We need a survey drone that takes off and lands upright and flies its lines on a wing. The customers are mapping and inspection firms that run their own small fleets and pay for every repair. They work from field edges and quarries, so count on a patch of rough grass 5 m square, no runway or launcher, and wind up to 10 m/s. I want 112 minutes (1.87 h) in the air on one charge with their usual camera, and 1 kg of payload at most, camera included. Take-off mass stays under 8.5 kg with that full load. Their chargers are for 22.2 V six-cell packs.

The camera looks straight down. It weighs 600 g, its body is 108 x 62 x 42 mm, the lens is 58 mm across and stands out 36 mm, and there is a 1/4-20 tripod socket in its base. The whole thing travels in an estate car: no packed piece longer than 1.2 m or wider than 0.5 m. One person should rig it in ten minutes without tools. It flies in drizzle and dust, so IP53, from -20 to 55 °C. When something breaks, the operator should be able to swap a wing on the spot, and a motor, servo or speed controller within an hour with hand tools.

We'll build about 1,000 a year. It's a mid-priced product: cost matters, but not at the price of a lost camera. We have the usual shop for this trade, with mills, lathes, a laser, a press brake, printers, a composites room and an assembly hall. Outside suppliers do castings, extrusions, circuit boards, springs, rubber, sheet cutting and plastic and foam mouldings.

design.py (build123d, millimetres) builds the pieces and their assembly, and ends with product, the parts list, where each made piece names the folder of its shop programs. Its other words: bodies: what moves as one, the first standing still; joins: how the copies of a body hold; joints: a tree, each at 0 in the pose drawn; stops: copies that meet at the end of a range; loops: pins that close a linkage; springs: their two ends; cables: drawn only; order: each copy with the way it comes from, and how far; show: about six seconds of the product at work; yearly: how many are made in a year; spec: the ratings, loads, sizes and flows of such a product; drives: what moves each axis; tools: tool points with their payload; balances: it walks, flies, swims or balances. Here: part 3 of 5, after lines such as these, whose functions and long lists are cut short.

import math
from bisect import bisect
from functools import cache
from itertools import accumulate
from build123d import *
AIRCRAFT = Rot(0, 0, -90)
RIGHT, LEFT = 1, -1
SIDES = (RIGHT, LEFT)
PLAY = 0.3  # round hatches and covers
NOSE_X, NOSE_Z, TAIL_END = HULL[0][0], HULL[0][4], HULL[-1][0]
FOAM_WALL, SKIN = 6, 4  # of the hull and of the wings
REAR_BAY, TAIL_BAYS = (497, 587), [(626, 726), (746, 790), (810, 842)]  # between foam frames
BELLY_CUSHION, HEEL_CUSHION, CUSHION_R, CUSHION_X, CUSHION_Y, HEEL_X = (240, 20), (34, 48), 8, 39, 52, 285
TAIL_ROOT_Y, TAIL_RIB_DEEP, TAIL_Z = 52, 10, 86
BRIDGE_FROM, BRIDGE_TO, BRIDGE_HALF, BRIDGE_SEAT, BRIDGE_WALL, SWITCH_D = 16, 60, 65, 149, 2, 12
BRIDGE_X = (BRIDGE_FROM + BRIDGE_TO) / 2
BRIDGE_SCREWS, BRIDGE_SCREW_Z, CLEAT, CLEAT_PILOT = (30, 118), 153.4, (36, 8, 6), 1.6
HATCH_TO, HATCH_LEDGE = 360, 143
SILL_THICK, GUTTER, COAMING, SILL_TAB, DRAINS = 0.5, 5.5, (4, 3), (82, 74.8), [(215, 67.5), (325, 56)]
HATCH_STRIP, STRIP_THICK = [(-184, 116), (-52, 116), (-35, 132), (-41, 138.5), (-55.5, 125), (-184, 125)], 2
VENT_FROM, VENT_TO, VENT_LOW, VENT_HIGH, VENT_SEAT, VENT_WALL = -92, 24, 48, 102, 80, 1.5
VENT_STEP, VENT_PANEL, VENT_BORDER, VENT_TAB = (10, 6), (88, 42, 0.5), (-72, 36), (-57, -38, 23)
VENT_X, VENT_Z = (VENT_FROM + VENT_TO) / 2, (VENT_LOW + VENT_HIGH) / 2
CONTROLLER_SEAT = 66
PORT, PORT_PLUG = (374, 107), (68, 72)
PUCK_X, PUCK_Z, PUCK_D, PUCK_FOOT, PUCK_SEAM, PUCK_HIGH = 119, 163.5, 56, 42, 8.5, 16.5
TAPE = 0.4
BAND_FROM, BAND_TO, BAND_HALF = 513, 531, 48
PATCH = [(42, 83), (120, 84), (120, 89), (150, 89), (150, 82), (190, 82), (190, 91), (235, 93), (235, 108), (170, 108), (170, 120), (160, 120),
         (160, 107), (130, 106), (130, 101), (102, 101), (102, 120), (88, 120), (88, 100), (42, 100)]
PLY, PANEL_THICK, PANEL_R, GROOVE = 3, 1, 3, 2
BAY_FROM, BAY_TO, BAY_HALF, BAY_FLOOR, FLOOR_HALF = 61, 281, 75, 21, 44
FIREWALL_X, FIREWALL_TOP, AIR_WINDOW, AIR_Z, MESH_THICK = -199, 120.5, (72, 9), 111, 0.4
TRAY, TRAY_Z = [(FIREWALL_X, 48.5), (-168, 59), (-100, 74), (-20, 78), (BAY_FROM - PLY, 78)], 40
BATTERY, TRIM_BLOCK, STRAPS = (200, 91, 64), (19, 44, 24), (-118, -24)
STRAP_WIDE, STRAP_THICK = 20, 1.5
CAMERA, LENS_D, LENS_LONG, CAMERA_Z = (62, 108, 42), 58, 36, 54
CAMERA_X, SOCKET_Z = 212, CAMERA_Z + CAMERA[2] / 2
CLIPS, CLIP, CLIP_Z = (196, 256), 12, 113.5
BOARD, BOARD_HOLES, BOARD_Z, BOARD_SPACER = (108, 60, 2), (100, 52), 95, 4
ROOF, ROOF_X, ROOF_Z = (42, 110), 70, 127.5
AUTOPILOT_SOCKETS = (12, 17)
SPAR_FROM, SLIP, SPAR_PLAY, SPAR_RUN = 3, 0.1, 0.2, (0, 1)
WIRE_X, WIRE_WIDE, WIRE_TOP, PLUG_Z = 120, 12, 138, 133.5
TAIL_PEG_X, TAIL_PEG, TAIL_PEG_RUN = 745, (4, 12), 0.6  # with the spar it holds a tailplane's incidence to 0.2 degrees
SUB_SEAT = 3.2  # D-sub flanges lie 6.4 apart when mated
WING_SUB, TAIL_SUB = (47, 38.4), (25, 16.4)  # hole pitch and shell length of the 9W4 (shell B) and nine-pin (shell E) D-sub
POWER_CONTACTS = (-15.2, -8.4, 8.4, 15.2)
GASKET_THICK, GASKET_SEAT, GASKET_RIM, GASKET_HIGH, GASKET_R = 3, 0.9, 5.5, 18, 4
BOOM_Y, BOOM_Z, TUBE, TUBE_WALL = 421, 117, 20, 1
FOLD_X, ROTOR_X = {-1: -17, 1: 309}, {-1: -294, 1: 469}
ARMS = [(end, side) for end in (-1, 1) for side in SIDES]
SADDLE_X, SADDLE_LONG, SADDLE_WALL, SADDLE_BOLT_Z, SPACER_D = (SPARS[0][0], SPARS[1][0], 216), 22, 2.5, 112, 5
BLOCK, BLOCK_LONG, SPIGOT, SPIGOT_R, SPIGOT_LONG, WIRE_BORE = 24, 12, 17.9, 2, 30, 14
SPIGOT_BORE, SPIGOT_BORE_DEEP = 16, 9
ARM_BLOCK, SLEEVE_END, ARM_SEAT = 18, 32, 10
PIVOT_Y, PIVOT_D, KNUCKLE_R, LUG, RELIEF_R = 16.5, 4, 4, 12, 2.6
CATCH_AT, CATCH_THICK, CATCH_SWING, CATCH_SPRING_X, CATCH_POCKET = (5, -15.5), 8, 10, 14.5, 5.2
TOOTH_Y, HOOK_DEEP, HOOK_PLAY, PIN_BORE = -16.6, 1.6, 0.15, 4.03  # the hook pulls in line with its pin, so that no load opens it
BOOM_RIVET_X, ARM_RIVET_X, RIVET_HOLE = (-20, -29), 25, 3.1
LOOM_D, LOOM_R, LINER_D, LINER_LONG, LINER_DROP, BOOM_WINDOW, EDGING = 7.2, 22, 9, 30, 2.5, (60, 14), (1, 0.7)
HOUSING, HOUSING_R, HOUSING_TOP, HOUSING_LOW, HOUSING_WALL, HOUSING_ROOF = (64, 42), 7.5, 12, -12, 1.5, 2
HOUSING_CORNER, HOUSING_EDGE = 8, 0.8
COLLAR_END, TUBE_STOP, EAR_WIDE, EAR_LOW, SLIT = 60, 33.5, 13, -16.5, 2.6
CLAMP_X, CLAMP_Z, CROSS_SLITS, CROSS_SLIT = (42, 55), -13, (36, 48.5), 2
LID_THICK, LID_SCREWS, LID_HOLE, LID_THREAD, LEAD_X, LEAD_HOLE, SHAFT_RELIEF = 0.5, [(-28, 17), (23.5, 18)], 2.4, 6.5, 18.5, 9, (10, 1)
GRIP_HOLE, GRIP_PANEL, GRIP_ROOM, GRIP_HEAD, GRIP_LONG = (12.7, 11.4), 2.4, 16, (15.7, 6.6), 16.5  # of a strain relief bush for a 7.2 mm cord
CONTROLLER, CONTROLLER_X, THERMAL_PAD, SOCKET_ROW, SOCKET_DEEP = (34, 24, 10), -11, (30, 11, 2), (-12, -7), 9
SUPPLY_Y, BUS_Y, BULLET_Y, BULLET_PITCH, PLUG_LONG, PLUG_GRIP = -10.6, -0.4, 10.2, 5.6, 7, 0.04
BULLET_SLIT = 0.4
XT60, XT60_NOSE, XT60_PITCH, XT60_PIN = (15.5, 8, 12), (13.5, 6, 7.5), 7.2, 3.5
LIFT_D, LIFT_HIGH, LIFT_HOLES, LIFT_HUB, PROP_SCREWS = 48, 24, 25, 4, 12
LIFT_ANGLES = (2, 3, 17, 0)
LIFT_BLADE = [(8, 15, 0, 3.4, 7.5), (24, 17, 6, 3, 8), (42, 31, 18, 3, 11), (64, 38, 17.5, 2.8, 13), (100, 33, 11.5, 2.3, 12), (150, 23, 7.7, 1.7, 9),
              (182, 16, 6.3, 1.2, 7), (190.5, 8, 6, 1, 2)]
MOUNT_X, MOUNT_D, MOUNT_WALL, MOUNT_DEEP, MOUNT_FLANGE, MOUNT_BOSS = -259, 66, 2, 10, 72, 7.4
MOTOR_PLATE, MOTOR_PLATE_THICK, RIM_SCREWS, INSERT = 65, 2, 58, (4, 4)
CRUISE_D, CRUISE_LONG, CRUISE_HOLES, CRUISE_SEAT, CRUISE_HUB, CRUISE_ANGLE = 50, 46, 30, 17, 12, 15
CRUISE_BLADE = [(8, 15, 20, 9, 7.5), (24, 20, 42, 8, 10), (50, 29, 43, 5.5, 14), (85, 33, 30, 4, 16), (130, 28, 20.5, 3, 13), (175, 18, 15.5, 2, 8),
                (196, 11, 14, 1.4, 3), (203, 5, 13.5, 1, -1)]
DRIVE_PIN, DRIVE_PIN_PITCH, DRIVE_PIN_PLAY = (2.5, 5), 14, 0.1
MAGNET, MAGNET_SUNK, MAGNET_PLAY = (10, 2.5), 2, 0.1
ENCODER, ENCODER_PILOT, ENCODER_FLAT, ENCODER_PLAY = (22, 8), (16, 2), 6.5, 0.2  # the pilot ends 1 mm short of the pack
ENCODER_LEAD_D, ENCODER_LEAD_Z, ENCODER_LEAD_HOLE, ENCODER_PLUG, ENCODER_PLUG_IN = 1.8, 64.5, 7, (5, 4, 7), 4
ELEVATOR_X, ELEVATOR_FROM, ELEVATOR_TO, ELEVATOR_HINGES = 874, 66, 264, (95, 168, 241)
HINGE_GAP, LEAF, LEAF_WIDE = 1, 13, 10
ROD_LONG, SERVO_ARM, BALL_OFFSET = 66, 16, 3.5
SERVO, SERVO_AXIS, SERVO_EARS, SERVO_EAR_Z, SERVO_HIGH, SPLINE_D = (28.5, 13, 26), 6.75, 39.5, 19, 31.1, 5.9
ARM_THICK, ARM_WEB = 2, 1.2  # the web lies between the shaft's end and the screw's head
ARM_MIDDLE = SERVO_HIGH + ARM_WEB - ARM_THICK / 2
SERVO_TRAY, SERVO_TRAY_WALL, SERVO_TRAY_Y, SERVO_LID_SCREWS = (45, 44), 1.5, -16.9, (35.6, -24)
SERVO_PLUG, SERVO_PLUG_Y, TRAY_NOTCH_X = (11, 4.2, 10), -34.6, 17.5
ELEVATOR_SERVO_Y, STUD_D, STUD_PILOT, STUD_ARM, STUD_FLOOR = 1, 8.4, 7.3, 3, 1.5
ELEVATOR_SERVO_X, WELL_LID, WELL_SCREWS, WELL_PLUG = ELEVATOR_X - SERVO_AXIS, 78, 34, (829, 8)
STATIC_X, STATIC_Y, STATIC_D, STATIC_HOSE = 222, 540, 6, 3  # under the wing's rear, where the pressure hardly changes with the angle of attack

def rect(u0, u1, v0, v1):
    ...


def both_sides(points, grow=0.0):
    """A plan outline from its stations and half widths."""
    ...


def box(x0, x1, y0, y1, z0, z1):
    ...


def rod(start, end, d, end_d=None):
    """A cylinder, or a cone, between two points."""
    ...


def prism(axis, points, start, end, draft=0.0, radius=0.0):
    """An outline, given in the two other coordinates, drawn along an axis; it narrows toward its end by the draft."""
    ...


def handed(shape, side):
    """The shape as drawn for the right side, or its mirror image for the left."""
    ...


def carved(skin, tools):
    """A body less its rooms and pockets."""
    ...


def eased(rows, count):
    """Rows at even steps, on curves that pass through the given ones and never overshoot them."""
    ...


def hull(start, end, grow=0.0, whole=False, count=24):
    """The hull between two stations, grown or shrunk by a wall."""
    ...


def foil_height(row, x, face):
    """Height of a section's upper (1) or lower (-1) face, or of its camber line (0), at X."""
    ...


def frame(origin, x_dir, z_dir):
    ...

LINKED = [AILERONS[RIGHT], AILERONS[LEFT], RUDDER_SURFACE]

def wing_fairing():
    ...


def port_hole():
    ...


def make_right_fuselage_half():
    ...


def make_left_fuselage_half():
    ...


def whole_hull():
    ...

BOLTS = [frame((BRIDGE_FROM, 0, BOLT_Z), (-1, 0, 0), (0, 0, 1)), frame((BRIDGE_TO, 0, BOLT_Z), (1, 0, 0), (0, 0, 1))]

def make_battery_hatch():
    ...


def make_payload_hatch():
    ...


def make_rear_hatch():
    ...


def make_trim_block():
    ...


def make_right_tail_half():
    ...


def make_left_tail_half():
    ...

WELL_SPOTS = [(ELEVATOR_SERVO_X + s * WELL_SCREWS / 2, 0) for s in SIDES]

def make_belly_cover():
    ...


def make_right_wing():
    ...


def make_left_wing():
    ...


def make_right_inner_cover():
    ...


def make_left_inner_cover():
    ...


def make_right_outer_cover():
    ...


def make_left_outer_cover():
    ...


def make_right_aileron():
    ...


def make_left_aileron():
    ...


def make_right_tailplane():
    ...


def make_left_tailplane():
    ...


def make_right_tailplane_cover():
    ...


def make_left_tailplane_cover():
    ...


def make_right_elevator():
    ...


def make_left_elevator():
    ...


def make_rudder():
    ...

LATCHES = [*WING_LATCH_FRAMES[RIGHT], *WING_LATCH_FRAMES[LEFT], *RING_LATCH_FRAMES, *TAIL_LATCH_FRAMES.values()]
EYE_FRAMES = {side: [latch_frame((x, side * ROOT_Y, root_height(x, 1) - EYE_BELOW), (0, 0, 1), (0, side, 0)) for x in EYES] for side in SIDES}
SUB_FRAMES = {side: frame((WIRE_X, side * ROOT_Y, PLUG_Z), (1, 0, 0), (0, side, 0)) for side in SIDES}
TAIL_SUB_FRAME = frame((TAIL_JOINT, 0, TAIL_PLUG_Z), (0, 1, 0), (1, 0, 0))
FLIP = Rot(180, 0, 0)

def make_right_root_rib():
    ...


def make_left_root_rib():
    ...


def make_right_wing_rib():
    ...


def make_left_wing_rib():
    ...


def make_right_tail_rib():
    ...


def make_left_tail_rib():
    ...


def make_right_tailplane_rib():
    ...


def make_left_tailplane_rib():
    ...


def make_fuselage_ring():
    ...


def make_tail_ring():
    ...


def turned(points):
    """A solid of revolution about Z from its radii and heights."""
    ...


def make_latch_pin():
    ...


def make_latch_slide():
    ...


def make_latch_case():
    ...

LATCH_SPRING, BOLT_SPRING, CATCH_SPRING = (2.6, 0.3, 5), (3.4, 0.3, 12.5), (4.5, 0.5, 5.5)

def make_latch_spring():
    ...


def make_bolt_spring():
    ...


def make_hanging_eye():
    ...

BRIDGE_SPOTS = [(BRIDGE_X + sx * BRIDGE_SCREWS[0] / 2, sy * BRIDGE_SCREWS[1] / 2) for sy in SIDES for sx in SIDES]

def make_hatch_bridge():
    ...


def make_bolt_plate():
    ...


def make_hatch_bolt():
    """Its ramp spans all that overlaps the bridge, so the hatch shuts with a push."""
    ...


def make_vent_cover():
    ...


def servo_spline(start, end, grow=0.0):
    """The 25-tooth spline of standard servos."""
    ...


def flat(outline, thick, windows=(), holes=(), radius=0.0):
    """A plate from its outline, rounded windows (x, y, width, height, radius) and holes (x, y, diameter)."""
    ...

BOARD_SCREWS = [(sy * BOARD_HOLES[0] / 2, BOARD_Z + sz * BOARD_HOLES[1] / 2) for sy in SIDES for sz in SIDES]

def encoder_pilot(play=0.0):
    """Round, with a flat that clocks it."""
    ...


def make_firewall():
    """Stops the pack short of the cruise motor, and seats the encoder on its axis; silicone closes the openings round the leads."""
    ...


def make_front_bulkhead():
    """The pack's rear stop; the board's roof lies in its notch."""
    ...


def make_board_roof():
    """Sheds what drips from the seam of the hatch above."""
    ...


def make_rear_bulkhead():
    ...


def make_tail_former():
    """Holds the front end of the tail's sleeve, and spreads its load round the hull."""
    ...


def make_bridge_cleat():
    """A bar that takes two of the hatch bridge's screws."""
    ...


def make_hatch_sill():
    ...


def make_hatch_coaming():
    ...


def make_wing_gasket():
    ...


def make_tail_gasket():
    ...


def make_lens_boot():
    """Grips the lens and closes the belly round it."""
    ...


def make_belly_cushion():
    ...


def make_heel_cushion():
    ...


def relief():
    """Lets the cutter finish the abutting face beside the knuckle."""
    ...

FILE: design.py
def boom_fitting_outline():
    """Its finger stops the arm at a quarter turn; the catch hooks behind its tooth."""
    half, finger, foot = BLOCK / 2, PIVOT_Y - BLOCK / 2, 1.5 - BLOCK_LONG
    with BuildSketch() as outline:
        with BuildLine():
            Polyline((0, PIVOT_Y - KNUCKLE_R), (0, -half), (-6.5, TOOTH_Y), (-BLOCK_LONG - SPIGOT_LONG, TOOTH_Y), (-BLOCK_LONG - SPIGOT_LONG, half), (foot, half),
                     (-4, PIVOT_Y + 5.5), (finger, PIVOT_Y + 5.5), (finger, PIVOT_Y + 1), (KNUCKLE_R, PIVOT_Y))
            RadiusArc((KNUCKLE_R, PIVOT_Y), (0, PIVOT_Y - KNUCKLE_R), KNUCKLE_R)
        make_face()
        fillet(outline.vertices().sort_by_distance((foot, half, 0))[0], RELIEF_R)
        with Locations(relief()):
            Circle(RELIEF_R, mode=Mode.SUBTRACT)
    return outline.sketch


def make_boom_fitting():
    half, end = BLOCK / 2, -BLOCK_LONG - SPIGOT_LONG
    with BuildPart() as fitting:
        extrude(boom_fitting_outline(), half, both=True)
        add([box(-50, 10, k * half, k * 30, s * LUG / 2, s * 20) for s in SIDES for k in SIDES], mode=Mode.SUBTRACT)
        with BuildSketch(Plane.YZ.offset(-BLOCK_LONG)):
            Rectangle(2 * BLOCK, 2 * BLOCK)
            RectangleRounded(SPIGOT, SPIGOT, SPIGOT_R, mode=Mode.SUBTRACT)
        extrude(amount=-SPIGOT_LONG, mode=Mode.SUBTRACT)
        chamfer(fitting.faces().sort_by(Axis.X)[0].edges(), 0.5)
        add([rod((1, 0, 0), (end, 0, 0), WIRE_BORE), rod((end, 0, 0), (end + SPIGOT_BORE_DEEP, 0, 0), SPIGOT_BORE), rod((0, PIVOT_Y, -half), (0, PIVOT_Y, half), PIN_BORE),
             *(rod((x, 0, -half), (x, 0, half), RIVET_HOLE) for x in BOOM_RIVET_X)], mode=Mode.SUBTRACT)  # drilled through, so that it fits either way up
    return fitting.part


def arm_fitting_outline():
    half, (catch_x, catch_y) = BLOCK / 2, CATCH_AT
    with BuildSketch() as outline:
        with BuildLine():
            Polyline((0, PIVOT_Y - KNUCKLE_R), (0, catch_y - 1.5), (2, catch_y - 3.5), (catch_x + 3, catch_y - 3.5), (ARM_BLOCK - 2, -half), (SLEEVE_END, -half),
                     (SLEEVE_END, half), (ARM_BLOCK - 2, half), (2, PIVOT_Y + KNUCKLE_R), (0, PIVOT_Y + KNUCKLE_R))
            ThreePointArc((0, PIVOT_Y + KNUCKLE_R), (-KNUCKLE_R, PIVOT_Y), (0, PIVOT_Y - KNUCKLE_R))
        make_face()
        with Locations(relief()):
            Circle(RELIEF_R, mode=Mode.SUBTRACT)
    return outline.sketch


def make_arm_fitting():
    half = BLOCK / 2
    with BuildPart() as fitting:
        extrude(arm_fitting_outline(), half, both=True)
        add([box(-10, 40, half, 30, -LUG / 2 - 0.1, LUG / 2 + 0.1), box(-10, 40, -half, -30, -CATCH_THICK / 2 - 0.1, CATCH_THICK / 2 + 0.1)], mode=Mode.SUBTRACT)
        with BuildSketch(Plane.YZ.offset(ARM_BLOCK)):
            Rectangle(2 * BLOCK, 2 * BLOCK)
            Circle(half - 0.1, mode=Mode.SUBTRACT)
        extrude(amount=SLEEVE_END, mode=Mode.SUBTRACT)
        add([rod((ARM_SEAT, 0, 0), (40, 0, 0), TUBE + 0.05), rod((SLEEVE_END - 0.5, 0, 0), (SLEEVE_END, 0, 0), TUBE + 0.05, TUBE + 1.05), rod((-1, 0, 0), (20, 0, 0), WIRE_BORE),
             rod((0, PIVOT_Y, -half), (0, PIVOT_Y, half), PIVOT_D - 0.02), rod((*CATCH_AT, -half), (*CATCH_AT, half), PIVOT_D - 0.02),
             rod((ARM_RIVET_X, 0, -half), (ARM_RIVET_X, 0, half), RIVET_HOLE)], mode=Mode.SUBTRACT)
    return fitting.part


CATCH_SEAT_Y = -BLOCK / 2 - CATCH_SPRING[2]


def catch_outline():
    """The hook lies behind the boom fitting's tooth; pressed, the tail lies flat on the arm fitting."""
    face, (x, y), swing = -BLOCK / 2, CATCH_AT, math.radians(CATCH_SWING)
    hook, bar, tip = -BLOCK_LONG - HOOK_PLAY, TOOTH_Y - 0.1, TOOTH_Y + HOOK_DEEP
    knee, tail = (x + (face - y) * math.tan(swing / 2), face), 26
    with BuildSketch() as outline:
        Polygon((hook, bar), (hook, tip), (hook - 1.2, tip), (hook - 5, -18), (hook - 3, -22), (-4, -22), (x + 4, -19.5), (tail, -19.5),
                (tail, face - (tail - knee[0]) * math.tan(swing)), knee, (1, face), (-5, bar), align=None)
        fillet([outline.vertices().sort_by_distance((u, v, 0))[0] for u, v in ((-5, bar), (x + 4, -19.5))], 1.6)
        with Locations((hook + 1.6, bar)):
            Circle(1.6, mode=Mode.SUBTRACT)
    return outline.sketch


def make_fold_catch():
    with BuildPart() as catch:
        extrude(catch_outline(), CATCH_THICK / 2, both=True)
        add([rod((*CATCH_AT, -5), (*CATCH_AT, 5), PIN_BORE), rod((CATCH_SPRING_X, -10, 0), (CATCH_SPRING_X, CATCH_SEAT_Y, 0), CATCH_POCKET)], mode=Mode.SUBTRACT)
    return catch.part


# Motor housing. Origin where the rotor's axis meets the arm's; X toward the fold.
LID_SPOTS = both_sides(LID_SCREWS)
GRIP_X, CONTROLLER_TOP = HOUSING[0] / 2 - HOUSING_WALL, HOUSING_TOP - HOUSING_ROOF - THERMAL_PAD[2]
MOTOR_SPOTS = [(LIFT_HOLES / 2 * math.cos(a), LIFT_HOLES / 2 * math.sin(a)) for a in (math.radians(45 + 90 * k) for k in range(4))]


def housing_outline():
    """Round at the far end, and bevelled toward the collar."""
    x, y = HOUSING[0] / 2, HOUSING[1] / 2
    with BuildSketch() as outline:
        Polygon(*both_sides([(x, y - HOUSING_CORNER), (x - HOUSING_CORNER, y), (-x, y)]), align=None)
        fillet(outline.vertices().group_by(Axis.X)[0], HOUSING_R)
        fillet(outline.vertices().filter_by_position(Axis.X, 0, x - 1), 3)
    return outline.sketch


def housing_pocket():
    x, y = HOUSING[0] / 2 - HOUSING_WALL, HOUSING[1] / 2 - HOUSING_WALL
    with BuildSketch() as pocket:
        Polygon(*both_sides([(x, y - 8), (x - 13.5, y), (9 - x, y), (-x, y - 9)]), align=None)
        fillet(pocket.vertices(), 4.5)
    return pocket.sketch


def grip_hole():
    """Across the arm: the strain relief bush's round hole with two flats."""
    with BuildSketch() as hole:
        Circle(GRIP_HOLE[0] / 2)
        Rectangle(GRIP_HOLE[1], GRIP_ROOM, mode=Mode.INTERSECT)
    return hole.sketch


def collar_outline():
    """Across the arm: the collar with its ears."""
    with BuildSketch() as outline:
        Circle(HOUSING_TOP - 0.1)
        with Locations((0, EAR_LOW)):
            Rectangle(EAR_WIDE, -EAR_LOW, align=(Align.CENTER, Align.MIN))
        fillet(outline.vertices().filter_by_position(Axis.Y, -12, -6), 5.2)
    return outline.sketch


def make_motor_housing():
    front = HOUSING[0] / 2
    with BuildPart() as housing:
        extrude(Plane.XY.offset(HOUSING_LOW) * housing_outline(), HOUSING_TOP - HOUSING_LOW)
        chamfer(housing.edges().group_by(Axis.Z)[-1].sort_by(Axis.X)[:-1], HOUSING_EDGE)
        extrude(Plane.YZ.offset(front) * collar_outline(), COLLAR_END - front)
        extrude(Plane.XY.offset(HOUSING_LOW) * housing_pocket(), HOUSING_TOP - HOUSING_ROOF - HOUSING_LOW, mode=Mode.SUBTRACT)
        add([rod((TUBE_STOP, 0, 0), (70, 0, 0), TUBE + 0.05), rod((COLLAR_END - 0.5, 0, 0), (COLLAR_END, 0, 0), TUBE + 0.05, TUBE + 1.05),
             rod((GRIP_X + GRIP_PANEL, 0, 0), (40, 0, 0), GRIP_ROOM)], mode=Mode.SUBTRACT)
        extrude(Plane.YZ.offset(GRIP_X) * grip_hole(), GRIP_PANEL, mode=Mode.SUBTRACT)
        add([box(x - CROSS_SLIT / 2, x + CROSS_SLIT / 2, -20, 20, -20, 0) for x in CROSS_SLITS], mode=Mode.SUBTRACT)
        add(box(CROSS_SLITS[0], 70, -SLIT / 2, SLIT / 2, -20, 0), mode=Mode.SUBTRACT)
        for x in CLAMP_X:
            add([rod((x, 0, CLAMP_Z), (x, 12, CLAMP_Z), 3.2), rod((x, 0, CLAMP_Z), (x, -12, CLAMP_Z), 3),
                 rod((x, EAR_WIDE / 2, CLAMP_Z), (x, 12, CLAMP_Z), 6)], mode=Mode.SUBTRACT)
        add([rod((x, y, 0), (x, y, 20), d) for x, y, d in [(LEAD_X, 0, LEAD_HOLE), *((x, y, 3.2) for x, y in MOTOR_SPOTS)]], mode=Mode.SUBTRACT)
        add(rod((0, 0, HOUSING_TOP - SHAFT_RELIEF[1]), (0, 0, 20), SHAFT_RELIEF[0]), mode=Mode.SUBTRACT)
        add([rod((x, y, HOUSING_LOW), (x, y, HOUSING_LOW + depth), d) for x, y in LID_SPOTS for depth, d in ((LID_THREAD, 2), (LID_THREAD + 1.5, 1.6))], mode=Mode.SUBTRACT)
    return housing.part


def make_housing_lid():
    with BuildPart() as lid:
        extrude(housing_outline(), LID_THICK)
        with Locations(*LID_SPOTS):
            Cylinder(LID_HOLE / 2, 3 * LID_THICK, mode=Mode.SUBTRACT)
    return lid.part


# Wire pads of the power board, plus and minus
PADS = {"battery": ((0, 21), (15, 21)), "cruise": ((-34, 22), (-34, 14)), "front right": ((40, 3), (40, -4)), "rear right": ((40, -11), (40, -18)),
        "front left": ((-40, 3), (-40, -4)), "rear left": ((-40, -11), (-40, -18)), "servo regulator": ((-30, -21), (-30, -26)), "avionics regulator": ((-22, -21), (-22, -26))}
SENSE_PLUG = (29, -24)
PAD_HOLES = {**dict.fromkeys(PADS, 3), "battery": 5.6, "cruise": 3.75, "servo regulator": 1.6, "avionics regulator": 1.15}


def make_power_board():
    holes = [(y, z - BOARD_Z, 3.2) for y, z in BOARD_SCREWS] + [(*spot, d) for name, d in PAD_HOLES.items() for spot in PADS[name]]
    return flat(rect(-BOARD[0] / 2, BOARD[0] / 2, -BOARD[1] / 2, BOARD[1] / 2), BOARD[2], holes=holes)


# Bought parts
def tube(d, length, wall=TUBE_WALL, holes=()):
    with BuildPart() as stock:
        with BuildSketch():
            Circle(d / 2)
            Circle(d / 2 - wall, mode=Mode.SUBTRACT)
        extrude(amount=length)
        for z in holes:
            add(rod((-d, 0, z), (d, 0, z), RIVET_HOLE), mode=Mode.SUBTRACT)
    return stock.part


def spar(d, length):
    """A tube with a lead-in at the end that plugs in."""
    with BuildPart() as stock:
        add(tube(d, length))
        chamfer(stock.faces().sort_by(Axis.Z)[0].outer_wire().edges(), 0.5)
    return stock.part


def sleeve(d, length):
    """A tube in which one of diameter d slides."""
    return tube(d + 2, length, TUBE_WALL - SLIP / 2)


def arm_length(end):
    return abs(ROTOR_X[end] - FOLD_X[end]) - ARM_SEAT - TUBE_STOP


BOOM_FROM, BOOM_TO = FOLD_X[-1] + BLOCK_LONG, FOLD_X[1] - BLOCK_LONG


def boom_window(grow, low, high):
    x, y = BOOM_WINDOW[0] / 2 + grow, BOOM_WINDOW[1] / 2 + grow
    return prism("Z", rect(WIRE_X - x, WIRE_X + x, -y, y), low, high, radius=4 + grow)


def make_boom():
    with BuildPart() as boom:
        with BuildSketch(Plane.YZ.offset(BOOM_FROM)):
            RectangleRounded(TUBE, TUBE, 2)
            RectangleRounded(TUBE - 2 * TUBE_WALL, TUBE - 2 * TUBE_WALL, 1, mode=Mode.SUBTRACT)
        extrude(amount=BOOM_TO - BOOM_FROM)
        add([rod((FOLD_X[e] + e * x, 0, 0), (FOLD_X[e] + e * x, 0, TUBE), RIVET_HOLE) for e in (-1, 1) for x in BOOM_RIVET_X], mode=Mode.SUBTRACT)
        add([rod((x, -TUBE, SADDLE_BOLT_Z - BOOM_Z), (x, TUBE, SADDLE_BOLT_Z - BOOM_Z), SPACER_D + 0.1) for x in SADDLE_X], mode=Mode.SUBTRACT)
        add(boom_window(0, 0, TUBE), mode=Mode.SUBTRACT)
    return boom.part


def make_window_edging():
    """A channel that covers the cut carbon."""
    (lap, thick), top = EDGING, TUBE / 2
    with BuildPart() as edging:
        add([boom_window(0, top - TUBE_WALL, top), boom_window(lap, top, top + thick), boom_window(lap, top - TUBE_WALL - thick, top - TUBE_WALL)])
        add(boom_window(-thick, 0, TUBE), mode=Mode.SUBTRACT)
    return edging.part


BLIND_RIVET_D = 3  # body diameter
BLIND_RIVET_GRIP = 3.1  # stack that it is set in
BLIND_RIVET_HEAD = 6.3  # head diameter
BLIND_RIVET_RIM = 0.45  # thickness of the head's rim, over the sheet
BLIND_RIVET_CROWN = 1.3  # height of the head over the sheet
BLIND_RIVET_SINK = 0.0  # depth of the 120 degree countersink, 0 for a dome head
BLIND_RIVET_BULB = 4.3  # diameter of the set blind end
BLIND_RIVET_MANDREL = 2  # mandrel diameter


def make_blind_rivet_body():
    bore, back = BLIND_RIVET_MANDREL / 2, -BLIND_RIVET_GRIP
    with BuildPart() as body:
        with BuildSketch(Plane.XZ):
            with BuildLine():
                Polyline((BLIND_RIVET_HEAD / 2, BLIND_RIVET_RIM), (BLIND_RIVET_HEAD / 2, 0), (BLIND_RIVET_D / 2, -BLIND_RIVET_SINK), (BLIND_RIVET_D / 2, back))
                Spline((BLIND_RIVET_D / 2, back), (BLIND_RIVET_BULB / 2, back - 0.4 * BLIND_RIVET_D), (0.54 * BLIND_RIVET_D, back - BLIND_RIVET_D), tangents=((1, 0), (-0.2, -1)))  # swollen by the mandrel
                Polyline((0.54 * BLIND_RIVET_D, back - BLIND_RIVET_D), (bore, back - BLIND_RIVET_D), (bore, BLIND_RIVET_CROWN))
                ThreePointArc((bore, BLIND_RIVET_CROWN), (0.32 * BLIND_RIVET_HEAD, BLIND_RIVET_RIM + 0.72 * (BLIND_RIVET_CROWN - BLIND_RIVET_RIM)), (BLIND_RIVET_HEAD / 2, BLIND_RIVET_RIM))
            make_face()
        revolve(axis=Axis.Z)
    return body.part


def make_blind_rivet_mandrel():
    top, tail = 0.3 * BLIND_RIVET_CROWN, -BLIND_RIVET_GRIP - BLIND_RIVET_D
    with BuildPart() as mandrel:
        with Locations((0, 0, (top + tail) / 2)):
            Cylinder(BLIND_RIVET_MANDREL / 2, top - tail)  # broken off inside the head
        with Locations((0, 0, tail - 0.2 * BLIND_RIVET_D)):
            Cylinder(0.46 * BLIND_RIVET_D, 0.4 * BLIND_RIVET_D)
        fillet(mandrel.edges().group_by(Axis.Z)[0], 0.25 * BLIND_RIVET_D)
    return mandrel.part


def make_grommet():
    """In the motor housing's roof."""
    bore, neck, lip, high = LEAD_HOLE / 2 - 1, LEAD_HOLE / 2, LEAD_HOLE / 2 + 1, HOUSING_ROOF
    return turned([(bore, -1), (lip, -1), (lip, 0), (neck, 0), (neck, high), (lip, high), (lip, high + 1), (bore, high + 1)])


def make_strain_relief():
    """Two hinged halves that grip the loom and snap into the housing's end wall; its head stands toward +Z."""
    (hole, flats), (head, high), tail = GRIP_HOLE, GRIP_HEAD, GRIP_LONG - GRIP_HEAD[1]
    with BuildPart() as bush:
        add([rod((0, 0, 0), (0, 0, -GRIP_PANEL - 0.1), hole - 0.2), rod((0, 0, -GRIP_PANEL - 0.1), (0, 0, -tail), hole + 1, hole - 1.8)])
        Box(2 * hole, flats - 0.2, 2 * GRIP_LONG, mode=Mode.INTERSECT)
        with BuildSketch():
            Circle(head / 2)
            Rectangle(head, flats + 2.4, mode=Mode.INTERSECT)
        extrude(amount=high)
        fillet(bush.faces().sort_by(Axis.Z)[-1].edges(), 0.8)
        Cylinder(LOOM_D / 2, 2 * GRIP_LONG, mode=Mode.SUBTRACT)
    return bush.part


def make_cap_screw(d, length):
    head = {2: 3.8, 2.5: 4.5, 3: 5.5}[d]
    with BuildPart() as screw:
        add(turned([(0, -length), (0.38 * d, -length), (d / 2, 0.12 * d - length), (d / 2, 0), (head / 2, 0), (head / 2, 0.9 * d), (head / 2 - 0.1 * d, d), (0, d)]))
        with BuildSketch(Plane.XY.offset(d)):
            RegularPolygon({2: 1.5, 2.5: 2, 3: 2.5}[d] / 2, 6, major_radius=False)
        extrude(amount=-0.55 * d, mode=Mode.SUBTRACT)
    return screw.part


def make_button_screw(d, length):
    r, high, key = {2.5: (2.35, 1.4, 1.5), 3: (2.85, 1.65, 2)}[d]
    with BuildPart() as screw:
        add(turned([(0, -length), (0.38 * d, -length), (d / 2, 0.12 * d - length), (d / 2, 0), (r, 0), (r, 0.3), (0.8 * r, 0.67 * high), (0.45 * r, high), (0, high)]))
        with BuildSketch(Plane.XY.offset(high)):
            RegularPolygon(key / 2, 6, major_radius=False)
        extrude(amount=-0.6 * high, mode=Mode.SUBTRACT)
    return screw.part


def make_sunk_screw(d, head, length):
    with BuildPart() as screw:
        add(turned([(0, -length), (0.38 * d, -length), (d / 2, 0.12 * d - length), (d / 2, (d - head) / 2), (head / 2, 0), (0, 0)]))
        with BuildSketch():
            RegularPolygon(d / 3, 6, major_radius=False)
        extrude(amount=-0.4 * d, mode=Mode.SUBTRACT)
    return screw.part


def make_lock_nut(d):
    flats, high, whole = {2: (4, 1.6, 2.2), 3: (5.5, 2.4, 4)}[d]
    with BuildPart() as nut:
        with BuildSketch():
            RegularPolygon(flats / 2, 6, major_radius=False)
        extrude(amount=high)
        add(rod((0, 0, high), (0, 0, whole), 0.95 * flats, 0.8 * flats))
        add(rod((0, 0, 0), (0, 0, whole), d), mode=Mode.SUBTRACT)
    return nut.part


def make_insert():
    return turned(rect(1.5, INSERT[0] / 2, -INSERT[1], 0))


def make_dowel(d, length):
    return turned([(0, 0), (0.4 * d, 0), (d / 2, 0.1 * d), (d / 2, length - 0.1 * d), (0.4 * d, length), (0, length)])


def make_motor_base(d, high, holes):
    with BuildPart() as base:
        with BuildSketch():
            Circle(d / 2 - 3)
            with PolarLocations(d / 2 - 3, 4, 45):
                Circle(8.2, mode=Mode.SUBTRACT)
        extrude(amount=4.5)
        add(rod((0, 0, 0), (0, 0, high - 6), 18))  # holds the two ball bearings
        with PolarLocations(holes / 2, 4):
            Cylinder(1.5, 10, mode=Mode.SUBTRACT)
        Cylinder(4.1, 3 * high, mode=Mode.SUBTRACT)
    return base.part


def make_motor_windings(high, stack):
    with BuildPart() as stator:
        with Locations((0, 0, high / 2 + 0.5)):
            Cylinder(20.5, stack)
            Cylinder(19.5, min(stack + 6, high - 10))
            Cylinder(9, high, mode=Mode.SUBTRACT)
            with PolarLocations(17, 12):
                Box(12, 1.6, high, mode=Mode.SUBTRACT)
    return stator.part


def motor_bell(d, high, skirt):
    with BuildPart() as bell:
        add(turned([(20.8, skirt), (d / 2, skirt), (d / 2, high - 2), (d / 2 - 1, high - 1), (9, high - 1), (9, high), (0, high), (0, 1), (4, 1), (4, high - 5.5),
                    (8.5, high - 5.5), (8.5, high - 3), (20.8, high - 3)]))
        with BuildSketch(Plane.XY.offset(high - 4)):
            with PolarLocations(15, 6, 30):
                RectangleRounded(9, 9.5, 2)
        extrude(amount=4, mode=Mode.SUBTRACT)
    return bell.part


def make_lift_bell():
    with BuildPart() as bell:
        add(motor_bell(LIFT_D, LIFT_HIGH, 5))
        add(rod((0, 0, LIFT_HIGH), (0, 0, LIFT_HIGH + LIFT_HUB), 4))
        add([rod((s * PROP_SCREWS / 2, 0, LIFT_HIGH), (s * PROP_SCREWS / 2, 0, LIFT_HIGH - 5), 3) for s in SIDES], mode=Mode.SUBTRACT)
    return bell.part


def make_cruise_bell():
    """Its shaft leaves through the base, and carries the M8 propeller adapter with its drive pins; the hub seats the encoder's magnet."""
    with BuildPart() as bell:
        add(motor_bell(CRUISE_D, CRUISE_LONG, 8))
        add(turned([(0, 2), (3, 2), (3, -3), (7, -3), (7, 3 - CRUISE_SEAT), (10, 3 - CRUISE_SEAT), (10, -CRUISE_SEAT), (4, -CRUISE_SEAT),
                    (4, -CRUISE_SEAT - CRUISE_HUB - 9), (0, -CRUISE_SEAT - CRUISE_HUB - 9)]))
        with Locations([(s * DRIVE_PIN_PITCH / 2, 0, -CRUISE_SEAT - DRIVE_PIN[1]) for s in SIDES]):
            add(make_dowel(DRIVE_PIN[0], DRIVE_PIN[1] + 1))
        with Locations((0, 0, CRUISE_LONG)):
            CounterSinkHole((MAGNET[0] + MAGNET_PLAY) / 2, MAGNET[0] / 2 + 0.5, MAGNET_SUNK, 90)
    return bell.part


def make_encoder_magnet():
    with BuildPart() as magnet:
        Cylinder(MAGNET[0] / 2, MAGNET[1], align=(Align.CENTER, Align.CENTER, Align.MIN))
        chamfer(magnet.edges().filter_by(GeomType.CIRCLE), 0.2)
    return magnet.part


def make_cruise_encoder():
    """Potted in its case. The shoulder lies at Z = 0 and the pilot above it; the chip lies on the axis, 1 mm inside the far face."""
    with BuildPart() as encoder:
        Cylinder(ENCODER[0] / 2, ENCODER[1], align=(Align.CENTER, Align.CENTER, Align.MAX))
        extrude(encoder_pilot(), ENCODER_PILOT[1], dir=(0, 0, 1))
        chamfer(encoder.faces().sort_by(Axis.Z)[-1].edges(), 0.5)
    return encoder.part


def make_spinner_nut():
    with BuildPart() as nut:
        with BuildSketch(Plane.XZ):
            with BuildLine():
                Polyline((0, 18), (0, 11), (4, 11), (4, 0), (9, 0), (9, 2), (7.5, 3))
                Spline((7.5, 3), (6, 11), (0, 18), tangents=((0, 1), (-1, 0.15)))
            make_face()
        revolve(axis=Axis.Z)
        add(rod((-8, 0, 13), (8, 0, 13), 2.5), mode=Mode.SUBTRACT)
    return nut.part


def blade(rows, hand, level):
    """One blade along X; a hand of 1 turns anticlockwise about its thrust."""
    sections = []
    for r, chord, pitch, thick, lead in eased(rows, 14):
        row, turn = (r, 0, chord, 0, 0, thick, 0.04 * chord, 0.5), math.radians(pitch)
        points = []
        for k in range(-6, 7):
            x = chord * (1 - math.cos(k * math.pi / 12))
            u, v = lead - x, foil_height(row, x, math.copysign(1, k))
            points.append(Vector(r, hand * (u * math.cos(turn) - v * math.sin(turn)), level + u * math.sin(turn) + v * math.cos(turn)))
        sections.append(Wire([Edge.make_spline(points, parameters=list(range(13))), Edge.make_line(points[-1], points[0])]))
    return Solid.make_loft(sections)


def propeller(rows, hand, hub_d, hub, holes):
    one = blade(rows, hand, hub / 2 - 0.3)
    with BuildPart() as prop:
        add(rod((0, 0, 0), (0, 0, hub), hub_d))
        add([one, one.rotate(Axis.Z, 180)])
        add([rod((x, 0, -5), (x, 0, hub + 5), d) for x, d in holes], mode=Mode.SUBTRACT)
    return prop.part


def make_lift_propeller(hand):
    return propeller(LIFT_BLADE, hand, 22, LIFT_HUB, [(0, 4.1), *((s * PROP_SCREWS / 2, 3.2) for s in SIDES)])


def make_cruise_propeller():
    return propeller(CRUISE_BLADE, 1, 26, CRUISE_HUB, [(0, 8.1), *((s * DRIVE_PIN_PITCH / 2, DRIVE_PIN[0] + DRIVE_PIN_PLAY) for s in SIDES)])

def brick(size, radius=2):
    """A plain unit standing on Z = 0."""
    return prism("Z", rect(-size[0] / 2, size[0] / 2, -size[1] / 2, size[1] / 2), 0, size[2], radius=radius)


def row_socket(y):
    """The mouth of a socket in the lift controller's row, in the housing's coordinates: Z points out of it, X up."""
    return frame((SOCKET_ROW[0], y, SOCKET_ROW[1]), (0, 0, 1), (1, 0, 0))


BULLET_SOCKETS = [row_socket(BULLET_Y + k * BULLET_PITCH) for k in (-1, 0, 1)]
CRUISE_SOCKETS = [frame((-33, k * BULLET_PITCH, 4.5), (0, 0, 1), (-1, 0, 0)) for k in (-1, 0, 1)]
ENCODER_SOCKET = Pos(0, -2 * BULLET_PITCH) * CRUISE_SOCKETS[1]


def bullet_bore(place):
    return place * rod((0, 0, 0), (0, 0, -8.3), 4 - PLUG_GRIP)


def xt60_body(size, way, grow=0.0):
    """Its two bevelled corners let it in only one way round."""
    wide, high = size[0] / 2 + grow, size[1] / 2 + grow
    return prism("Z", [(x, y) for y, x in both_sides([(-wide, high - 2), (2 - wide, high), (wide, high)])], 0, way * (size[2] + grow))


def xt60_pins(d):
    return [rod((0, s * XT60_PITCH / 2, -0.5), (0, s * XT60_PITCH / 2, -XT60_NOSE[2] - 0.5), d) for s in SIDES]


def make_lift_controller():
    """With an XT60 for its supply, a latching bus socket and three bullet sockets; in the housing's coordinates."""
    x, slot = SOCKET_ROW[0], (3 - PLUG_GRIP) / 2
    with BuildPart() as unit:
        add([Pos(CONTROLLER_X, 0, CONTROLLER_TOP - CONTROLLER[2]) * brick(CONTROLLER), box(x - SOCKET_DEEP, x, -19, 19, HOUSING_LOW + 0.1, CONTROLLER_TOP - CONTROLLER[2] + 1)])
        add([*map(bullet_bore, BULLET_SOCKETS), row_socket(BUS_Y) * box(-slot, slot, -2, 2, -4, 0), row_socket(SUPPLY_Y) * xt60_body(XT60_NOSE, -1, 0.1)], mode=Mode.SUBTRACT)
        add([row_socket(SUPPLY_Y) * pin for pin in xt60_pins(XT60_PIN)])
    return unit.part


def make_supply_plug():
    """The pack's side: its contacts lie deep in the insulator."""
    return carved(xt60_body(XT60, 1) + xt60_body(XT60_NOSE, -1), xt60_pins(XT60_PIN - PLUG_GRIP))


def make_bullet_plug():
    """Bored and slit crosswise: its four fingers spring into the socket."""
    with BuildPart() as plug:
        add(turned([(0, -1), (1.3, -1), (1.3, -8), (1.6, -8), (2, -7.5), (2, 0), (2.7, 0), (2.7, PLUG_LONG), (0, PLUG_LONG)]))
        with BuildSketch(Plane.XY.offset(-1)):
            Rectangle(5, BULLET_SLIT)
            Rectangle(BULLET_SLIT, 5)
        extrude(amount=-7, mode=Mode.SUBTRACT)
    return plug.part


def make_encoder_plug(grip=0.0):
    wide, high = (ENCODER_PLUG[0] - grip) / 2, ENCODER_PLUG[1] / 2
    return box(-wide, wide, -high, high, -ENCODER_PLUG_IN, ENCODER_PLUG[2] - ENCODER_PLUG_IN)


def make_cruise_controller():
    with BuildPart() as unit:
        add(brick((66, 36, 12)))
        with Locations((0, 0, 11)):
            with GridLocations(1, 4.5, 1, 7):
                Box(70, 2.5, 5, mode=Mode.SUBTRACT)
        add([*map(bullet_bore, CRUISE_SOCKETS), ENCODER_SOCKET * make_encoder_plug(PLUG_GRIP)], mode=Mode.SUBTRACT)
    return unit.part


def make_servo_case():
    with BuildPart() as case:
        add(Pos(-SERVO_AXIS, 0, 0) * brick(SERVO, 1))
        add(Pos(-SERVO_AXIS, 0, SERVO_EAR_Z) * brick((SERVO_EARS, SERVO[1], 2), 1))
        add(rod((0, 0, SERVO[2] - 5), (0, 0, SERVO[2]), SPLINE_D + 0.1), mode=Mode.SUBTRACT)
        add([rod((s * 17 - SERVO_AXIS, 0, SERVO_EAR_Z), (s * 17 - SERVO_AXIS, 0, SERVO_EAR_Z + 2), 2.5) for s in SIDES], mode=Mode.SUBTRACT)
    return case.part


def make_servo_output():
    with BuildPart() as output:
        add([rod((0, 0, SERVO[2] - 5), (0, 0, SERVO[2] + 1), SPLINE_D + 0.02), servo_spline(SERVO[2] + 1, SERVO_HIGH)])
        add(rod((0, 0, SERVO_HIGH), (0, 0, SERVO_HIGH - 6), 2.5), mode=Mode.SUBTRACT)
    return output.part


def make_servo_arm():
    with BuildPart() as arm:
        with BuildSketch(Plane.XY.offset(ARM_MIDDLE - ARM_THICK / 2)):
            Circle(4.5)
            with Locations((SERVO_ARM / 2, 0)):
                SlotCenterToCenter(SERVO_ARM, 5)
            with Locations((SERVO_ARM, 0)):
                Circle(1.05, mode=Mode.SUBTRACT)
        extrude(amount=ARM_THICK)
        add(rod((0, 0, SERVO[2] + 1.3), (0, 0, SERVO_HIGH), 9))
        add([servo_spline(SERVO[2], SERVO_HIGH), rod((0, 0, SERVO[2]), (0, 0, SERVO_HIGH + ARM_WEB), 2.7)], mode=Mode.SUBTRACT)
    return arm.part


def make_link_ball():
    with BuildPart() as ball:
        Sphere(2.4)
        Cylinder(1.7, 2 * (BALL_OFFSET - 1))
        Cylinder(1.05, 8, mode=Mode.SUBTRACT)
    return ball.part


def make_link_socket():
    with BuildPart() as socket:
        Cylinder(3.6, 2.6)
        add(rod((3, 0, 0), (16, 0, 0), 2.4, 4))
        Sphere(2.45, mode=Mode.SUBTRACT)
        add(rod((7, 0, 0), (16, 0, 0), 2), mode=Mode.SUBTRACT)
    return socket.part


def make_fixed_leaf():
    with BuildPart() as leaf:
        add([box(-LEAF, -1.5, -LEAF_WIDE / 2, LEAF_WIDE / 2, -0.5, 0.5), rod((0, -3, 0), (0, 3, 0), 1)])
        for s in SIDES:
            add([rod((0, s * 1.6, 0), (0, s * 3, 0), 2.6), box(-2, 0, s * 1.6, s * 3, -0.5, 0.5)])
    return leaf.part


def make_moving_leaf():
    with BuildPart() as leaf:
        add([box(1.5, LEAF, -LEAF_WIDE / 2, LEAF_WIDE / 2, -0.5, 0.5), box(0, 2, -1.5, 1.5, -0.5, 0.5), rod((0, -1.5, 0), (0, 1.5, 0), 2.6)])
        add(rod((0, -2, 0), (0, 2, 0), 1.1), mode=Mode.SUBTRACT)
    return leaf.part


def make_sub(sub, plug):
    """A D-sub with clinch nuts, about the mating face of the ribs; its body lies toward +Z."""
    pitch, shell = sub
    contacts = [(x, 0, 3.6) for x in POWER_CONTACTS] + [(k * 2.77, 0, 1) for k in (-1, 0, 1)] if sub == WING_SUB else [(k * 2.77, 0, 1) for k in range(-2, 3)]
    with BuildPart() as unit:
        add(Pos(0, 0, SUB_SEAT) * brick((pitch + 5.8, 12.5, 0.8), 1))
        add(Pos(0, 0, SUB_SEAT) * brick((shell + 2.4, 10, 5.4), 2.4))
        if plug:
            add(Pos(0, 0, 0.4 - SUB_SEAT) * brick((shell + 1.2, 9.1, 6), 2.6))
            add(Pos(0, 0, 0.4 - SUB_SEAT) * brick((shell + 0.2, 8.1, 6), 2.1), mode=Mode.SUBTRACT)
            add([rod((x, y, SUB_SEAT), (x, y, -1.5), d) for x, y, d in contacts])
        else:
            add(Pos(0, 0, 0.4 - SUB_SEAT) * brick((shell, 7.9, 6), 2.1))
            add([rod((x, y, -SUB_SEAT), (x, y, 2), d + 0.04) for x, y, d in contacts], mode=Mode.SUBTRACT)
        for s in SIDES:
            add(rod((s * pitch / 2, 0, SUB_SEAT), (s * pitch / 2, 0, 6.2), 5))
            add(rod((s * pitch / 2, 0, 0), (s * pitch / 2, 0, 9), 3), mode=Mode.SUBTRACT)
    return unit.part


def make_battery():
    return prism("X", rect(-BATTERY[1] / 2, BATTERY[1] / 2, 0, BATTERY[2]), -BATTERY[0] / 2, BATTERY[0] / 2, radius=3)


def make_strap():
    half, low, high = BATTERY[1] / 2, -PLY, BATTERY[2]
    with BuildPart() as strap:
        add(prism("X", rect(-half - STRAP_THICK, half + STRAP_THICK, low - STRAP_THICK, high + STRAP_THICK), -STRAP_WIDE / 2, STRAP_WIDE / 2, radius=2.5))
        add(prism("X", rect(-half, half, low, high), -STRAP_WIDE / 2, STRAP_WIDE / 2, radius=1), mode=Mode.SUBTRACT)
    return strap.part


def make_cable_clip():
    with BuildPart() as clip:
        add(prism("X", rect(-CLIP / 2, CLIP / 2, 0, CLIP), -4, 4, radius=1.2))
        add(prism("X", rect(0.8 - CLIP / 2, CLIP / 2 - 0.8, 1.2, CLIP - 0.8), -4, 4, radius=0.6), mode=Mode.SUBTRACT)
        add(box(-4, 4, -1, 1, CLIP / 2, CLIP), mode=Mode.SUBTRACT)
    return clip.part


def make_camera():
    with BuildPart() as camera:
        add(prism("X", rect(-CAMERA[1] / 2, CAMERA[1] / 2, 0, CAMERA[2]), -CAMERA[0] / 2, CAMERA[0] / 2, radius=6))
        add(turned([(0, 1), (LENS_D / 2, 1), (LENS_D / 2, -LENS_LONG), (LENS_D / 2 - 5, -LENS_LONG), (LENS_D / 2 - 10, 4 - LENS_LONG), (0, 3 - LENS_LONG)]))
        add(rod((CAMERA[0] / 2, 0, CAMERA[2] / 2), (CAMERA[0] / 2 - 8, 0, CAMERA[2] / 2), 6.35), mode=Mode.SUBTRACT)  # 1/4-20 tripod socket
    return camera.part


def make_camera_screw():
    return turned([(0, -9), (3.175, -9), (3.175, 0), (9, 0), (9, 5), (8, 6), (0, 6)])


def make_autopilot():
    with BuildPart() as unit:
        add(brick((64, 46, 22), 4))
        with Locations((0, 0, 21)):
            with GridLocations(*AUTOPILOT_SOCKETS, 5, 3):
                Box(9, 5, 6, mode=Mode.SUBTRACT)  # keyed sockets
    return unit.part


def make_antenna_puck():
    """A domed cap on a tapered base, with a seam between them."""
    r, seam = PUCK_D / 2, PUCK_SEAM
    with BuildPart() as puck:
        with BuildSketch(Plane.XZ):
            with BuildLine():
                Polyline((0, PUCK_HIGH), (0, 0), (PUCK_FOOT / 2, 0), (r, seam - 2), (r, seam - 0.3), (r - 0.6, seam - 0.3), (r - 0.6, seam + 0.3), (r, seam + 0.3), (r, seam + 1.5), (r - 1.5, seam + 2.5))
                TangentArc((0, PUCK_HIGH), (r - 1.5, seam + 2.5), tangent=(1, 0))
            make_face()
        revolve(axis=Axis.Z)
    return puck.part


def make_safety_switch():
    return turned([(0, 0), (4, 0), (4, 0.6), (SWITCH_D / 2 + 1, 0.6), (SWITCH_D / 2 + 1, 0), (SWITCH_D / 2, 0), (SWITCH_D / 2, -12), (0, -12)])


def make_pitot():
    with BuildPart() as pitot:
        add([rod((-6, 0, 0), (19, 0, 0), 6), box(18, 42, -7, 7, -1, 6)])
        add(rod((-6, 0, 0), (6, 0, 0), 2), mode=Mode.SUBTRACT)
    return pitot.part


def make_static_port():
    """Flush with the wing's underside; its barb points forward."""
    with BuildPart() as port:
        add([rod((0, 0, 0), (0, 0, SKIN + 4), STATIC_D), rod((0, 0, SKIN + 2.2), (-9, 0, SKIN + 2.2), 2.2)])
        add([rod((0, 0, 0), (0, 0, SKIN + 3), 1.5), rod((0, 0, SKIN + 2.2), (-9, 0, SKIN + 2.2), 1.2)], mode=Mode.SUBTRACT)
    return port.part


def make_hatch_strip(side):
    """Stuck inside the hull's edge; it stands 4 mm over the battery hatch's seam."""
    with BuildPart() as strip:
        add(prism("Y", HATCH_STRIP, 30, 90))
        add(hull(-200, -10, -FOAM_WALL, count=8), mode=Mode.INTERSECT)
        add(hull(-200, -10, -FOAM_WALL - STRIP_THICK, count=8), mode=Mode.SUBTRACT)
    return handed(strip.part, side)


def make_port_breather():
    return handed(port_hole() & box(PORT[0] - 5, PORT[0] + 5, *PORT_PLUG, PORT[1] - 5, PORT[1] + 5), LEFT)


def tape_on(body, outline, low):
    """Cloth tape that lies on the top of a body."""
    with BuildPart() as tape:
        add(prism("Z", outline, low, 190))
        add(Pos(0, 0, TAPE) * body, mode=Mode.INTERSECT)
        add(body, mode=Mode.SUBTRACT)
    return tape.part


def make_tail_tape():
    return tape_on(whole_hull(), rect(BAND_FROM, BAND_TO, -BAND_HALF, BAND_HALF), 110)


def make_vent_tape():
    """Borders the vent cover's lower edge, and runs on down the left flank."""
    (front, low), (tab_from, tab_to, end), top = VENT_BORDER, VENT_TAB, VENT_LOW - 2 * PLAY
    with BuildPart() as tape:
        add(prism("Y", [(front, top), (front, low), (tab_from, low), (tab_from, end), (tab_to, end), (tab_to, low), (VENT_TO, low), (VENT_TO, top)], -40, -95))
        add(Pos(0, -TAPE, 0) * whole_hull(), mode=Mode.INTERSECT)
        add(whole_hull(), mode=Mode.SUBTRACT)
    return tape.part


def make_aerial_tape():
    return tape_on(wing_fairing(), PATCH, 127)


# Where the pieces lie, in aircraft coordinates
FOLDS = [frame((FOLD_X[e], s * BOOM_Y, BOOM_Z), (e, 0, 0), (0, 0, e * s)) for e, s in ARMS]
UPRIGHT_FOLDS = [frame((FOLD_X[e], s * BOOM_Y, BOOM_Z), (e, 0, 0), (0, 0, 1)) for e, s in ARMS]
RIVETS = [p * spot for p in UPRIGHT_FOLDS for spot in (*(Pos(x, 0, TUBE / 2) for x in BOOM_RIVET_X), *(turn * Pos(ARM_RIVET_X, 0, BLOCK / 2 - 0.1) for turn in (Location(), FLIP)))]
HOUSINGS = [frame((ROTOR_X[e], s * BOOM_Y, BOOM_Z), (-e, 0, 0), (0, 0, 1)) for e, s in ARMS]
LIFT_MOTORS = [h * Pos(0, 0, HOUSING_TOP) * Rot(0, 0, 45) for h in HOUSINGS]
LIFT_BELLS = [Pos(ROTOR_X[e], s * BOOM_Y, BOOM_Z + HOUSING_TOP) * Rot(0, 0, 90 + a) for (e, s), a in zip(ARMS, LIFT_ANGLES)]
HANDS = [-e * s for e, s in ARMS]
NOSE_MOUNT = frame((MOUNT_X, 0, NOSE_Z), (0, 1, 1), (1, 0, 0))
NOSE_PLATE = NOSE_MOUNT * Pos(0, 0, -MOTOR_PLATE_THICK)
CRUISE_CONTROLLER = frame((VENT_X, -CONTROLLER_SEAT, VENT_Z), (1, 0, 0), (0, -1, 0))
CRUISE_PROPELLER = frame((MOUNT_X - CRUISE_SEAT, 0, NOSE_Z), (0, 1, math.tan(math.radians(CRUISE_ANGLE))), (-1, 0, 0))
CRUISE_BELL = CRUISE_PROPELLER * Pos(0, 0, -CRUISE_SEAT) * FLIP
CRUISE_ENCODER = frame((FIREWALL_X - PLY, 0, NOSE_Z), (0, 1, 0), (1, 0, 0))
BOARD_BACK, BOARD_FACE = BAY_FROM + BOARD_SPACER, BAY_FROM + BOARD_SPACER + BOARD[2]
BOARD_PLACE = frame((BOARD_BACK, 0, BOARD_Z), (0, 1, 0), (1, 0, 0))
ELEVATOR_SERVOS = [frame((ELEVATOR_X, s * ELEVATOR_SERVO_Y, TAIL_Z), (1, 0, 0), (0, s, 0)) for s in SIDES]
SERVOS = [s.place * s.servo for s in LINKED] + ELEVATOR_SERVOS
SERVO_ARMS = [s.place * s.arm for s in LINKED]
LINKS = [s.place * link for s in LINKED for link in s.links]
SUBS = [(SUB_FRAMES[RIGHT], WING_SUB), (SUB_FRAMES[LEFT], WING_SUB), (TAIL_SUB_FRAME, TAIL_SUB)]
# Where the servos' plugs meet their sockets, X forward
SERVO_PLUGS = [*(s.place * s.tray * frame((0, SERVO_PLUG_Y, -SERVO[1] / 2), (-s.way, 0, 0), (0, 0, 1)) for s in LINKED),
               *(frame((WELL_PLUG[0], s * WELL_PLUG[1] - SERVO_PLUG[2] / 2, TAIL_Z + (SERVO[1] - SERVO_PLUG[1]) / 2), (-1, 0, 0), (0, 1, 0)) for s in SIDES)]
# The main plug lies on a pad on the pack, in reach under the hatch
MAIN_PLUG, PLUG_X, PLUG_Y, PLUG_PAD, BATTERY_TOP = (32, 34, 15), -76, 7.5, 3, TRAY_Z + BATTERY[2]


def along_y(x, y, z, side=RIGHT):
    return frame((x, side * y, z), (1, 0, 0), (0, side, 0))


def along_x(x, y, z, way=1):
    return frame((x, y, z), (0, 0, 1), (way, 0, 0))


def fitted(piece, places):
    return [AIRCRAFT * place * piece for place in places]


if __name__ == "__main__":
    HERE = [Location()]
    assembly = Compound(children=[
        *fitted(make_right_fuselage_half(), HERE),  # Right fuselage half
        *fitted(make_left_fuselage_half(), HERE),  # Left fuselage half
        *fitted(make_battery_hatch(), HERE),  # Battery hatch
        *fitted(make_payload_hatch(), HERE),  # Payload hatch
        *fitted(make_rear_hatch(), HERE),  # Rear hatch
        *fitted(make_right_tail_half(), HERE),  # Right tail half
        *fitted(make_left_tail_half(), HERE),  # Left tail half
        *fitted(make_belly_cover(), HERE),  # Belly cover
        *fitted(make_right_wing(), HERE),  # Right wing
        *fitted(make_left_wing(), HERE),  # Left wing
        *fitted(make_right_aileron(), HERE),  # Right aileron
        *fitted(make_left_aileron(), HERE),  # Left aileron
        *fitted(make_right_tailplane(), HERE),  # Right tailplane
        *fitted(make_left_tailplane(), HERE),  # Left tailplane
        *fitted(make_right_elevator(), HERE),  # Right elevator
        *fitted(make_left_elevator(), HERE),  # Left elevator
        *fitted(make_rudder(), HERE),  # Rudder
        *fitted(make_right_inner_cover(), HERE),  # Right inner cover
        *fitted(make_left_inner_cover(), HERE),  # Left inner cover
        *fitted(make_right_outer_cover(), HERE),  # Right outer cover
        *fitted(make_left_outer_cover(), HERE),  # Left outer cover
        *fitted(make_right_tailplane_cover(), HERE),  # Right tailplane cover
        *fitted(make_left_tailplane_cover(), HERE),  # Left tailplane cover
        *fitted(make_belly_cushion(), [Pos(CUSHION_X, s * CUSHION_Y, 0.5) for s in SIDES]),  # Belly cushion
        *fitted(make_heel_cushion(), [Pos(HEEL_X, 0, 0.45)]),  # Heel cushion
        *fitted(make_right_root_rib(), HERE),  # Right root rib
        *fitted(make_left_root_rib(), HERE),  # Left root rib
        *fitted(make_right_wing_rib(), HERE),  # Right wing rib
        *fitted(make_left_wing_rib(), HERE),  # Left wing rib
        *fitted(make_right_tail_rib(), HERE),  # Right tail rib
        *fitted(make_left_tail_rib(), HERE),  # Left tail rib
        *fitted(make_right_tailplane_rib(), HERE),  # Right tailplane rib
        *fitted(make_left_tailplane_rib(), HERE),  # Left tailplane rib
        *fitted(make_fuselage_ring(), HERE),  # Fuselage ring
        *fitted(make_tail_ring(), HERE),  # Tail ring
        *fitted(make_latch_pin(), LATCHES),  # Latch pin
        *fitted(make_latch_slide(), LATCHES),  # Latch slide
        *fitted(make_latch_case(), LATCHES),  # Latch case
        *fitted(make_latch_spring(), [p * frame((0, -8.5, 3.4), (1, 0, 0), (0, 1, 0)) for p in LATCHES]),  # Latch spring
        *fitted(make_hanging_eye(), [*EYE_FRAMES[RIGHT], *EYE_FRAMES[LEFT]]),  # Hanging eye
        *fitted(make_sunk_screw(2, 4, 8), [*EYE_FRAMES[RIGHT], *EYE_FRAMES[LEFT], *(s.place * s.horn * FLIP for s in LINKED),
                                           *(s.place * s.tray * Pos(k * SERVO_LID_SCREWS[0] / 2, SERVO_LID_SCREWS[1], SERVO[1] / 2 + 1.6) for s in LINKED for k in SIDES),
                                           *(Pos(x, y, WELL_LID) * FLIP for x, y in WELL_SPOTS)]),  # Small screw
        *fitted(make_sub(WING_SUB, False), [SUB_FRAMES[s] * FLIP for s in SIDES]),  # Wing socket
        *fitted(make_sub(WING_SUB, True), [SUB_FRAMES[s] for s in SIDES]),  # Wing plug
        *fitted(make_sub(TAIL_SUB, False), [TAIL_SUB_FRAME * FLIP]),  # Tail socket
        *fitted(make_sub(TAIL_SUB, True), [TAIL_SUB_FRAME]),  # Tail plug
        *fitted(make_sunk_screw(3, 6.72, 8), [p * turn * Pos(k * sub[0] / 2, 0, -GASKET_SEAT) for p, sub in SUBS for turn in (Location(), FLIP) for k in SIDES]),  # Connector screw
        *fitted(make_wing_gasket(), [SUB_FRAMES[s] * Pos(0, 0, -GASKET_SEAT) for s in SIDES]),  # Wing gasket
        *fitted(make_tail_gasket(), [TAIL_SUB_FRAME * Pos(0, 0, -GASKET_SEAT)]),  # Tail gasket
        *fitted(make_dowel(*TAIL_PEG), [along_y(TAIL_PEG_X, TAIL_ROOT_Y - TAIL_PEG[1] / 2, TAIL_Z, s) for s in SIDES]),  # Incidence peg
        *fitted(make_hatch_sill(), [Pos(0, 0, HATCH_LEDGE)]),  # Hatch sill
        *fitted(make_hatch_coaming(), [Pos(0, 0, HATCH_LEDGE + SILL_THICK)]),  # Hatch coaming
        *fitted(make_hatch_strip(RIGHT), HERE),  # Right hatch strip
        *fitted(make_hatch_strip(LEFT), HERE),  # Left hatch strip
        *fitted(make_hatch_bridge(), HERE),  # Hatch bridge
        *fitted(make_bridge_cleat(), [Pos(BRIDGE_X, s * BRIDGE_SCREWS[1] / 2, BRIDGE_SEAT - CLEAT[2] / 2) for s in SIDES]),  # Bridge cleat
        *fitted(make_sunk_screw(2, 4, 10), [Pos(x, y, BRIDGE_SCREW_Z) for x, y in BRIDGE_SPOTS]),  # Bridge screw
        *fitted(make_bolt_plate(), BOLTS),  # Bolt plate
        *fitted(make_hatch_bolt(), BOLTS),  # Hatch bolt
        *fitted(make_bolt_spring(), [p * along_x(14, 0, -3.5) for p in BOLTS]),  # Bolt spring
        *fitted(make_vent_cover(), HERE),  # Vent cover
        *fitted(make_tail_tape(), HERE),  # Seam tape
        *fitted(make_aerial_tape(), HERE),  # Aerial tape
        *fitted(make_vent_tape(), HERE),  # Vent tape
        *fitted(brick((96, 46, MESH_THICK)), [along_y(VENT_X + 2, VENT_SEAT, VENT_Z, LEFT)]),  # Vent screen
        *fitted(brick((AIR_WINDOW[1] + 5, AIR_WINDOW[0] + 8, MESH_THICK)), [along_x(FIREWALL_X - PLY, 0, AIR_Z, -1)]),  # Nose screen
        *fitted(make_port_breather(), HERE),  # Port breather
        *fitted(make_firewall(), [frame((FIREWALL_X - PLY, 0, 0), (0, 1, 0), (1, 0, 0))]),  # Firewall
        *fitted(make_board_roof(), [Pos(ROOF_X, 0, ROOF_Z)]),  # Board roof
        *fitted(make_lens_boot(), [Pos(CAMERA_X, 0, BAY_FLOOR)]),  # Lens boot
        *fitted(make_trim_block(), [Pos(BAY_FROM - PLY - (k + 0.5) * TRIM_BLOCK[0], 0, TRAY_Z) for k in range(3)]),  # Trim block
        *fitted(make_front_bulkhead(), [frame((BAY_FROM - PLY, 0, 0), (0, 1, 0), (1, 0, 0))]),  # Front bulkhead
        *fitted(make_rear_bulkhead(), [frame((BAY_TO, 0, 0), (0, 1, 0), (1, 0, 0))]),  # Rear bulkhead
        *fitted(make_tail_former(), [frame((REAR_BAY[0], 0, 0), (0, 1, 0), (1, 0, 0))]),  # Tail former
